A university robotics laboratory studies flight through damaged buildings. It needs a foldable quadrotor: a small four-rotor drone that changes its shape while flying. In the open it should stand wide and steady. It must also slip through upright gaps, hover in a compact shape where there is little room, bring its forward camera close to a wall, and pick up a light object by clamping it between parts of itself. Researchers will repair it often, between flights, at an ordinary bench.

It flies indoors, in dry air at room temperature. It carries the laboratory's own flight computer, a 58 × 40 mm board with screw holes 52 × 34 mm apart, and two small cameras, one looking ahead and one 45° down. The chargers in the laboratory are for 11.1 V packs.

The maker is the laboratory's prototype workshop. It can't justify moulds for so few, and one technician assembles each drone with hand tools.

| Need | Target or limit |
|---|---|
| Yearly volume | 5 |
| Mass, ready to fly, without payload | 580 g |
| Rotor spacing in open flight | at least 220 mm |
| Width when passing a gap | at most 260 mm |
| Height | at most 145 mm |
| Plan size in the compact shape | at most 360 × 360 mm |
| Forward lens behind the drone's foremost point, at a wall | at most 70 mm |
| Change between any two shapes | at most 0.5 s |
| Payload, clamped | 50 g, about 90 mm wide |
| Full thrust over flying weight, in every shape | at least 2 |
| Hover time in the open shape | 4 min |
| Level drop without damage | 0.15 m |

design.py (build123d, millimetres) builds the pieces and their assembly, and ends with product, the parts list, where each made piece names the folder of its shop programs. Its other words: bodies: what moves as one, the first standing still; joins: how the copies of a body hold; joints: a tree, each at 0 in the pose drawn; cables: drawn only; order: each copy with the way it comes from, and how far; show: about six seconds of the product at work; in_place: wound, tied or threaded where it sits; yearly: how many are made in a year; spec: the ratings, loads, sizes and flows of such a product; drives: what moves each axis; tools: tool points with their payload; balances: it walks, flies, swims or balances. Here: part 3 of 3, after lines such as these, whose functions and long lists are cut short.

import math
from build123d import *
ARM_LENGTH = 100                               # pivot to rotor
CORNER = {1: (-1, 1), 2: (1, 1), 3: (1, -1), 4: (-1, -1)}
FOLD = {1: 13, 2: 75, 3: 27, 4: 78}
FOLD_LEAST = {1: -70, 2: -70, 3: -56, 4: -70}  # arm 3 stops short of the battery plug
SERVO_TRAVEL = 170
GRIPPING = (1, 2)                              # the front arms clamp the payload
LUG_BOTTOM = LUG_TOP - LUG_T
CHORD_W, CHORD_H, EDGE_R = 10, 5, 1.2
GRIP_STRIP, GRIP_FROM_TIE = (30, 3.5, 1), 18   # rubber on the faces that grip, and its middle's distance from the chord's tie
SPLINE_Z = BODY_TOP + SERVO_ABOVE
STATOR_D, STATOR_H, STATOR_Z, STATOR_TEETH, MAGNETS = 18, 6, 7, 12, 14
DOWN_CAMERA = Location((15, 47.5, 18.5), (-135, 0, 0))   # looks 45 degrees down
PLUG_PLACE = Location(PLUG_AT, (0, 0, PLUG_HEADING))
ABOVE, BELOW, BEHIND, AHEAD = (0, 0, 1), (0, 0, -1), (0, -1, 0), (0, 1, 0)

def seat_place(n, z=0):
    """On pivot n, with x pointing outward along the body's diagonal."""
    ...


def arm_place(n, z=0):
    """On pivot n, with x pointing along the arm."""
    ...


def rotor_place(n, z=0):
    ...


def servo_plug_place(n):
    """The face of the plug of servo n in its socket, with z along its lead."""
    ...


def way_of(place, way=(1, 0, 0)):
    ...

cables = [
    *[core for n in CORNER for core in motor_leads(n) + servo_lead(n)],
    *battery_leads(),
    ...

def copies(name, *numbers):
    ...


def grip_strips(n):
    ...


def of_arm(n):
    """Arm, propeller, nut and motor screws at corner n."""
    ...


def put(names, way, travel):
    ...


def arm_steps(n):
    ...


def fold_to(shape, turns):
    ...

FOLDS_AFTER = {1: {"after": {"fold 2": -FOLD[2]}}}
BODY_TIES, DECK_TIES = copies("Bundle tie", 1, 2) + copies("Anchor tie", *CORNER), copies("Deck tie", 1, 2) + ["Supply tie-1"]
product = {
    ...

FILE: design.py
    "joins": [
        *[[f"Insert-{k}", "Body-1", "press"] for k in range(1, 15)],   # knurled and melted in
        *[[f"Pivot bush-{n}", of_arm(n)[0], "press"] for n in CORNER],
        *[[f"Damping foam-{n}", of_arm(n)[0], "glue"] for n in CORNER],
        *[[f"Damping felt-{n}", f"Damping foam-{n}", "glue"] for n in CORNER],
        *[[strip, of_arm(n)[0], "glue"] for n in GRIPPING for strip in grip_strips(n)],
        *[[tie, of_arm(n)[0], "tie"] for n in CORNER for tie in copies("Cable tie", 2 * n - 1, 2 * n)],
        *[[f"Camera-{k}", "Computer holder-1", "glue"] for k in (1, 2)],
        *[[f"Antenna-{k}", "Computer bracket-1", "glue"] for k in (1, 2)],
        # These sockets come soldered to their boards, and the plugs pull out of them; the controller's second one is for setting it up
        *[[f"Signal plug-{k}", board, "solder"] for k, board in ((1, "Speed controller-1"), (2, "Speed controller-1"), (3, "Computer-1"))],
        *[[f"USB socket-{k}", board, "solder"] for k, board in ((1, "Microcontroller-1"), (2, "Computer-1"))],
        *[[f"USB plug-{k}", f"USB socket-{k}", "press"] for k in (1, 2)],   # plugged, held by its contact springs
        *[[f"Connector tie-{n}", held, "tie"] for n in CORNER for held in (f"Motor connector-{n}", "Deck-1")],
        *[[f"Antenna plug-{k}", "Computer-1", "press"] for k in (1, 2)],   # plugged, held by its contact springs
        *[[f"Damper-{k}", held, "snap"] for k in CORNER for held in ("Computer bracket-1", "Computer holder-1")],
        ["Microcontroller-1", "Servo board-1", "solder"],
        ["Fuse-1", "Controller terminals-1", "solder"],
        *[[tie, "Body-1", "tie"] for tie in BODY_TIES],
        *[[tie, "Deck-1", "tie"] for tie in DECK_TIES],
        *[[pad, "Body-1", "glue"] for pad in copies("Battery pad", 1, 2)],
        ["Battery foam-1", "Deck-1", "glue"],
        ["Pull ribbon-1", "Battery-1", "glue"],
        ["Battery strap-1", "Body-1", "tie"],   # closed by its hooks and loops
        ["Battery plug-1", "Battery socket-1", "press"],   # plugged, held by its contact springs
    ],
    "joints": [
        *[{"name": f"fold {n}", "type": "hinge", "on": "frame", "moves": f"arm {n}", "at": seat_place(n, SPLINE_Z).position, "axis": ABOVE,
           "range": [FOLD_LEAST[n] - FOLD[n], FOLD_LEAST[n] + SERVO_TRAVEL - FOLD[n]], **FOLDS_AFTER.get(n, {})} for n in CORNER],
        *[{"name": f"rotor {n}", "type": "hinge", "on": f"arm {n}", "moves": f"rotor {n}", "at": rotor_place(n, STATOR_Z).position, "axis": ABOVE} for n in CORNER],
    ],
    "drives": [
        *[{"joint": f"fold {n}", "by": [f"Servo case-{n}", f"Servo output-{n}"], "rated": 0.1, "peak": 0.3, "speed": 430} for n in CORNER],   # rated: a third of stall
        *[{"joint": f"rotor {n}", "by": [f"Motor stator-{n}", f"Motor magnets-{n}"], "rated": 0.03, "peak": 0.05, "speed": 19100 * 6} for n in CORNER],
    ],
    "tools": [{"on": "High arm-1", "at": (arm_place(1) * Pos(ARM_LENGTH / 2, -CHORD_W / 2 - GRIP_STRIP[2], LUG_BOTTOM)).position, "payload_kg": 0.05}],   # light things, clamped between the front arms
    "balances": True,
    "cables": cables,
    "order": [
        {"put": ["Body-1"]},
        put(copies("Insert", *range(1, 9)), BELOW, 10), put(copies("Insert", *range(9, 15)), ABOVE, 10),
        put(copies("Battery pad", 1, 2), ABOVE, 35),
        *[put([f"Servo case-{n}", f"Servo output-{n}"], ABOVE, 30) for n in CORNER],
        *[put(f"Tab nut-{n}", way_of(seat_place(n)), 10) for n in CORNER],
        put(copies("Servo screw", *range(1, 9)), ABOVE, 15),
        {"group": "deck", "steps": [{"put": ["Deck-1"]}, put("Battery foam-1", BELOW, 10)]},
        put("@deck", ABOVE, 20), put(copies("Deck screw", *range(1, 7)), ABOVE, 15),
        {"group": "speed controller", "steps": [{"put": ["Speed controller-1", "Controller terminals-1"]}, put([*copies("Signal plug", 1, 2), "Fuse-1"], ABOVE, 10)]},
        put("@speed controller", ABOVE, 20), put("Battery socket-1", ABOVE, 20),   # the socket comes on the controller's leads
        {"group": "servo board", "steps": [{"put": ["Servo board-1"]}, put("Microcontroller-1", ABOVE, 10), put("USB socket-1", ABOVE, 10)]},
        put("@servo board", ABOVE, 20), put(copies("Board screw", *range(1, 9)), ABOVE, 15),
        put("Regulator board-1", AHEAD, 30), put(copies("Board screw", 9, 10), AHEAD, 25),   # all wires are soldered to their boards on the bench
        {"group": "bracket", "steps": [{"put": ["Computer bracket-1"]}, put(copies("Damper", *CORNER), BELOW, 8)]},
        put(copies("Spacer", 1, 2, 3, 4), BELOW, 10), put("@bracket", BELOW, 20), put(copies("Bracket screw", 1, 2, 3, 4), BELOW, 25),
        {"group": "computer", "steps": [{"put": ["Computer-1"]}, put(["USB socket-2", "Signal plug-3", *copies("Antenna plug", 1, 2)], ABOVE, 10)]},
        {"group": "holder", "steps": [{"put": ["Computer holder-1"]}, put("Camera-1", BEHIND, 14), put("Camera-2", way_of(DOWN_CAMERA, BELOW), 18),
                                      put("@computer", ABOVE, 15), put(copies("Board screw", *range(11, 15)), ABOVE, 15)]},
        put("@holder", BELOW, 25), put(copies("Antenna", 1, 2), BELOW, 20),   # the antennas come up with the holder, on their leads
        put("USB plug-1", (1, 0, 0), 10), put("USB plug-2", BEHIND, 7),
        *[step for n in CORNER for step in arm_steps(n)],
        *[put(f"Servo plug-{n}", way_of(servo_plug_place(n), ABOVE), 8) for n in CORNER],
        put("Regulator plug-1", ABOVE, 10), put("Inlet plug-1", AHEAD, 10), put(copies("Motor connector", *CORNER), ABOVE, 15),
        {"put": copies("Cable tie", *range(1, 9)) + copies("Connector tie", *CORNER) + BODY_TIES + DECK_TIES, "in_place": "tied"},
        put([of_arm(n)[1] for n in CORNER], ABOVE, 20), put([of_arm(n)[2] for n in CORNER], ABOVE, 15),
        {"group": "battery", "steps": [{"put": ["Battery-1"]}, put("Pull ribbon-1", (-1, 0, 0), 10)]},
        put("@battery", BEHIND, 90),
        {"put": ["Battery strap-1"], "in_place": "threaded"},   # it lies open in its slots from before the deck goes on, and is closed here
        put(["Balance plug-1", "Lead tag-1"], BEHIND, 20),   # these and the battery's plug come on its leads
        put("Battery plug-1", way_of(PLUG_PLACE), 12),
    ],
    "show": [fold_to(shape, 4 * (k + 1)) for k, shape in enumerate("HXTXOX")],
    "spec": {"grams": 580, "volts": 11.1, "watts": 180, "run_hours": 0.07,
             "loads": [{"on": f"Motor base-{n}", "newtons": 5.2, "way": ABOVE} for n in CORNER]},   # thrust at 19,100 rpm
}
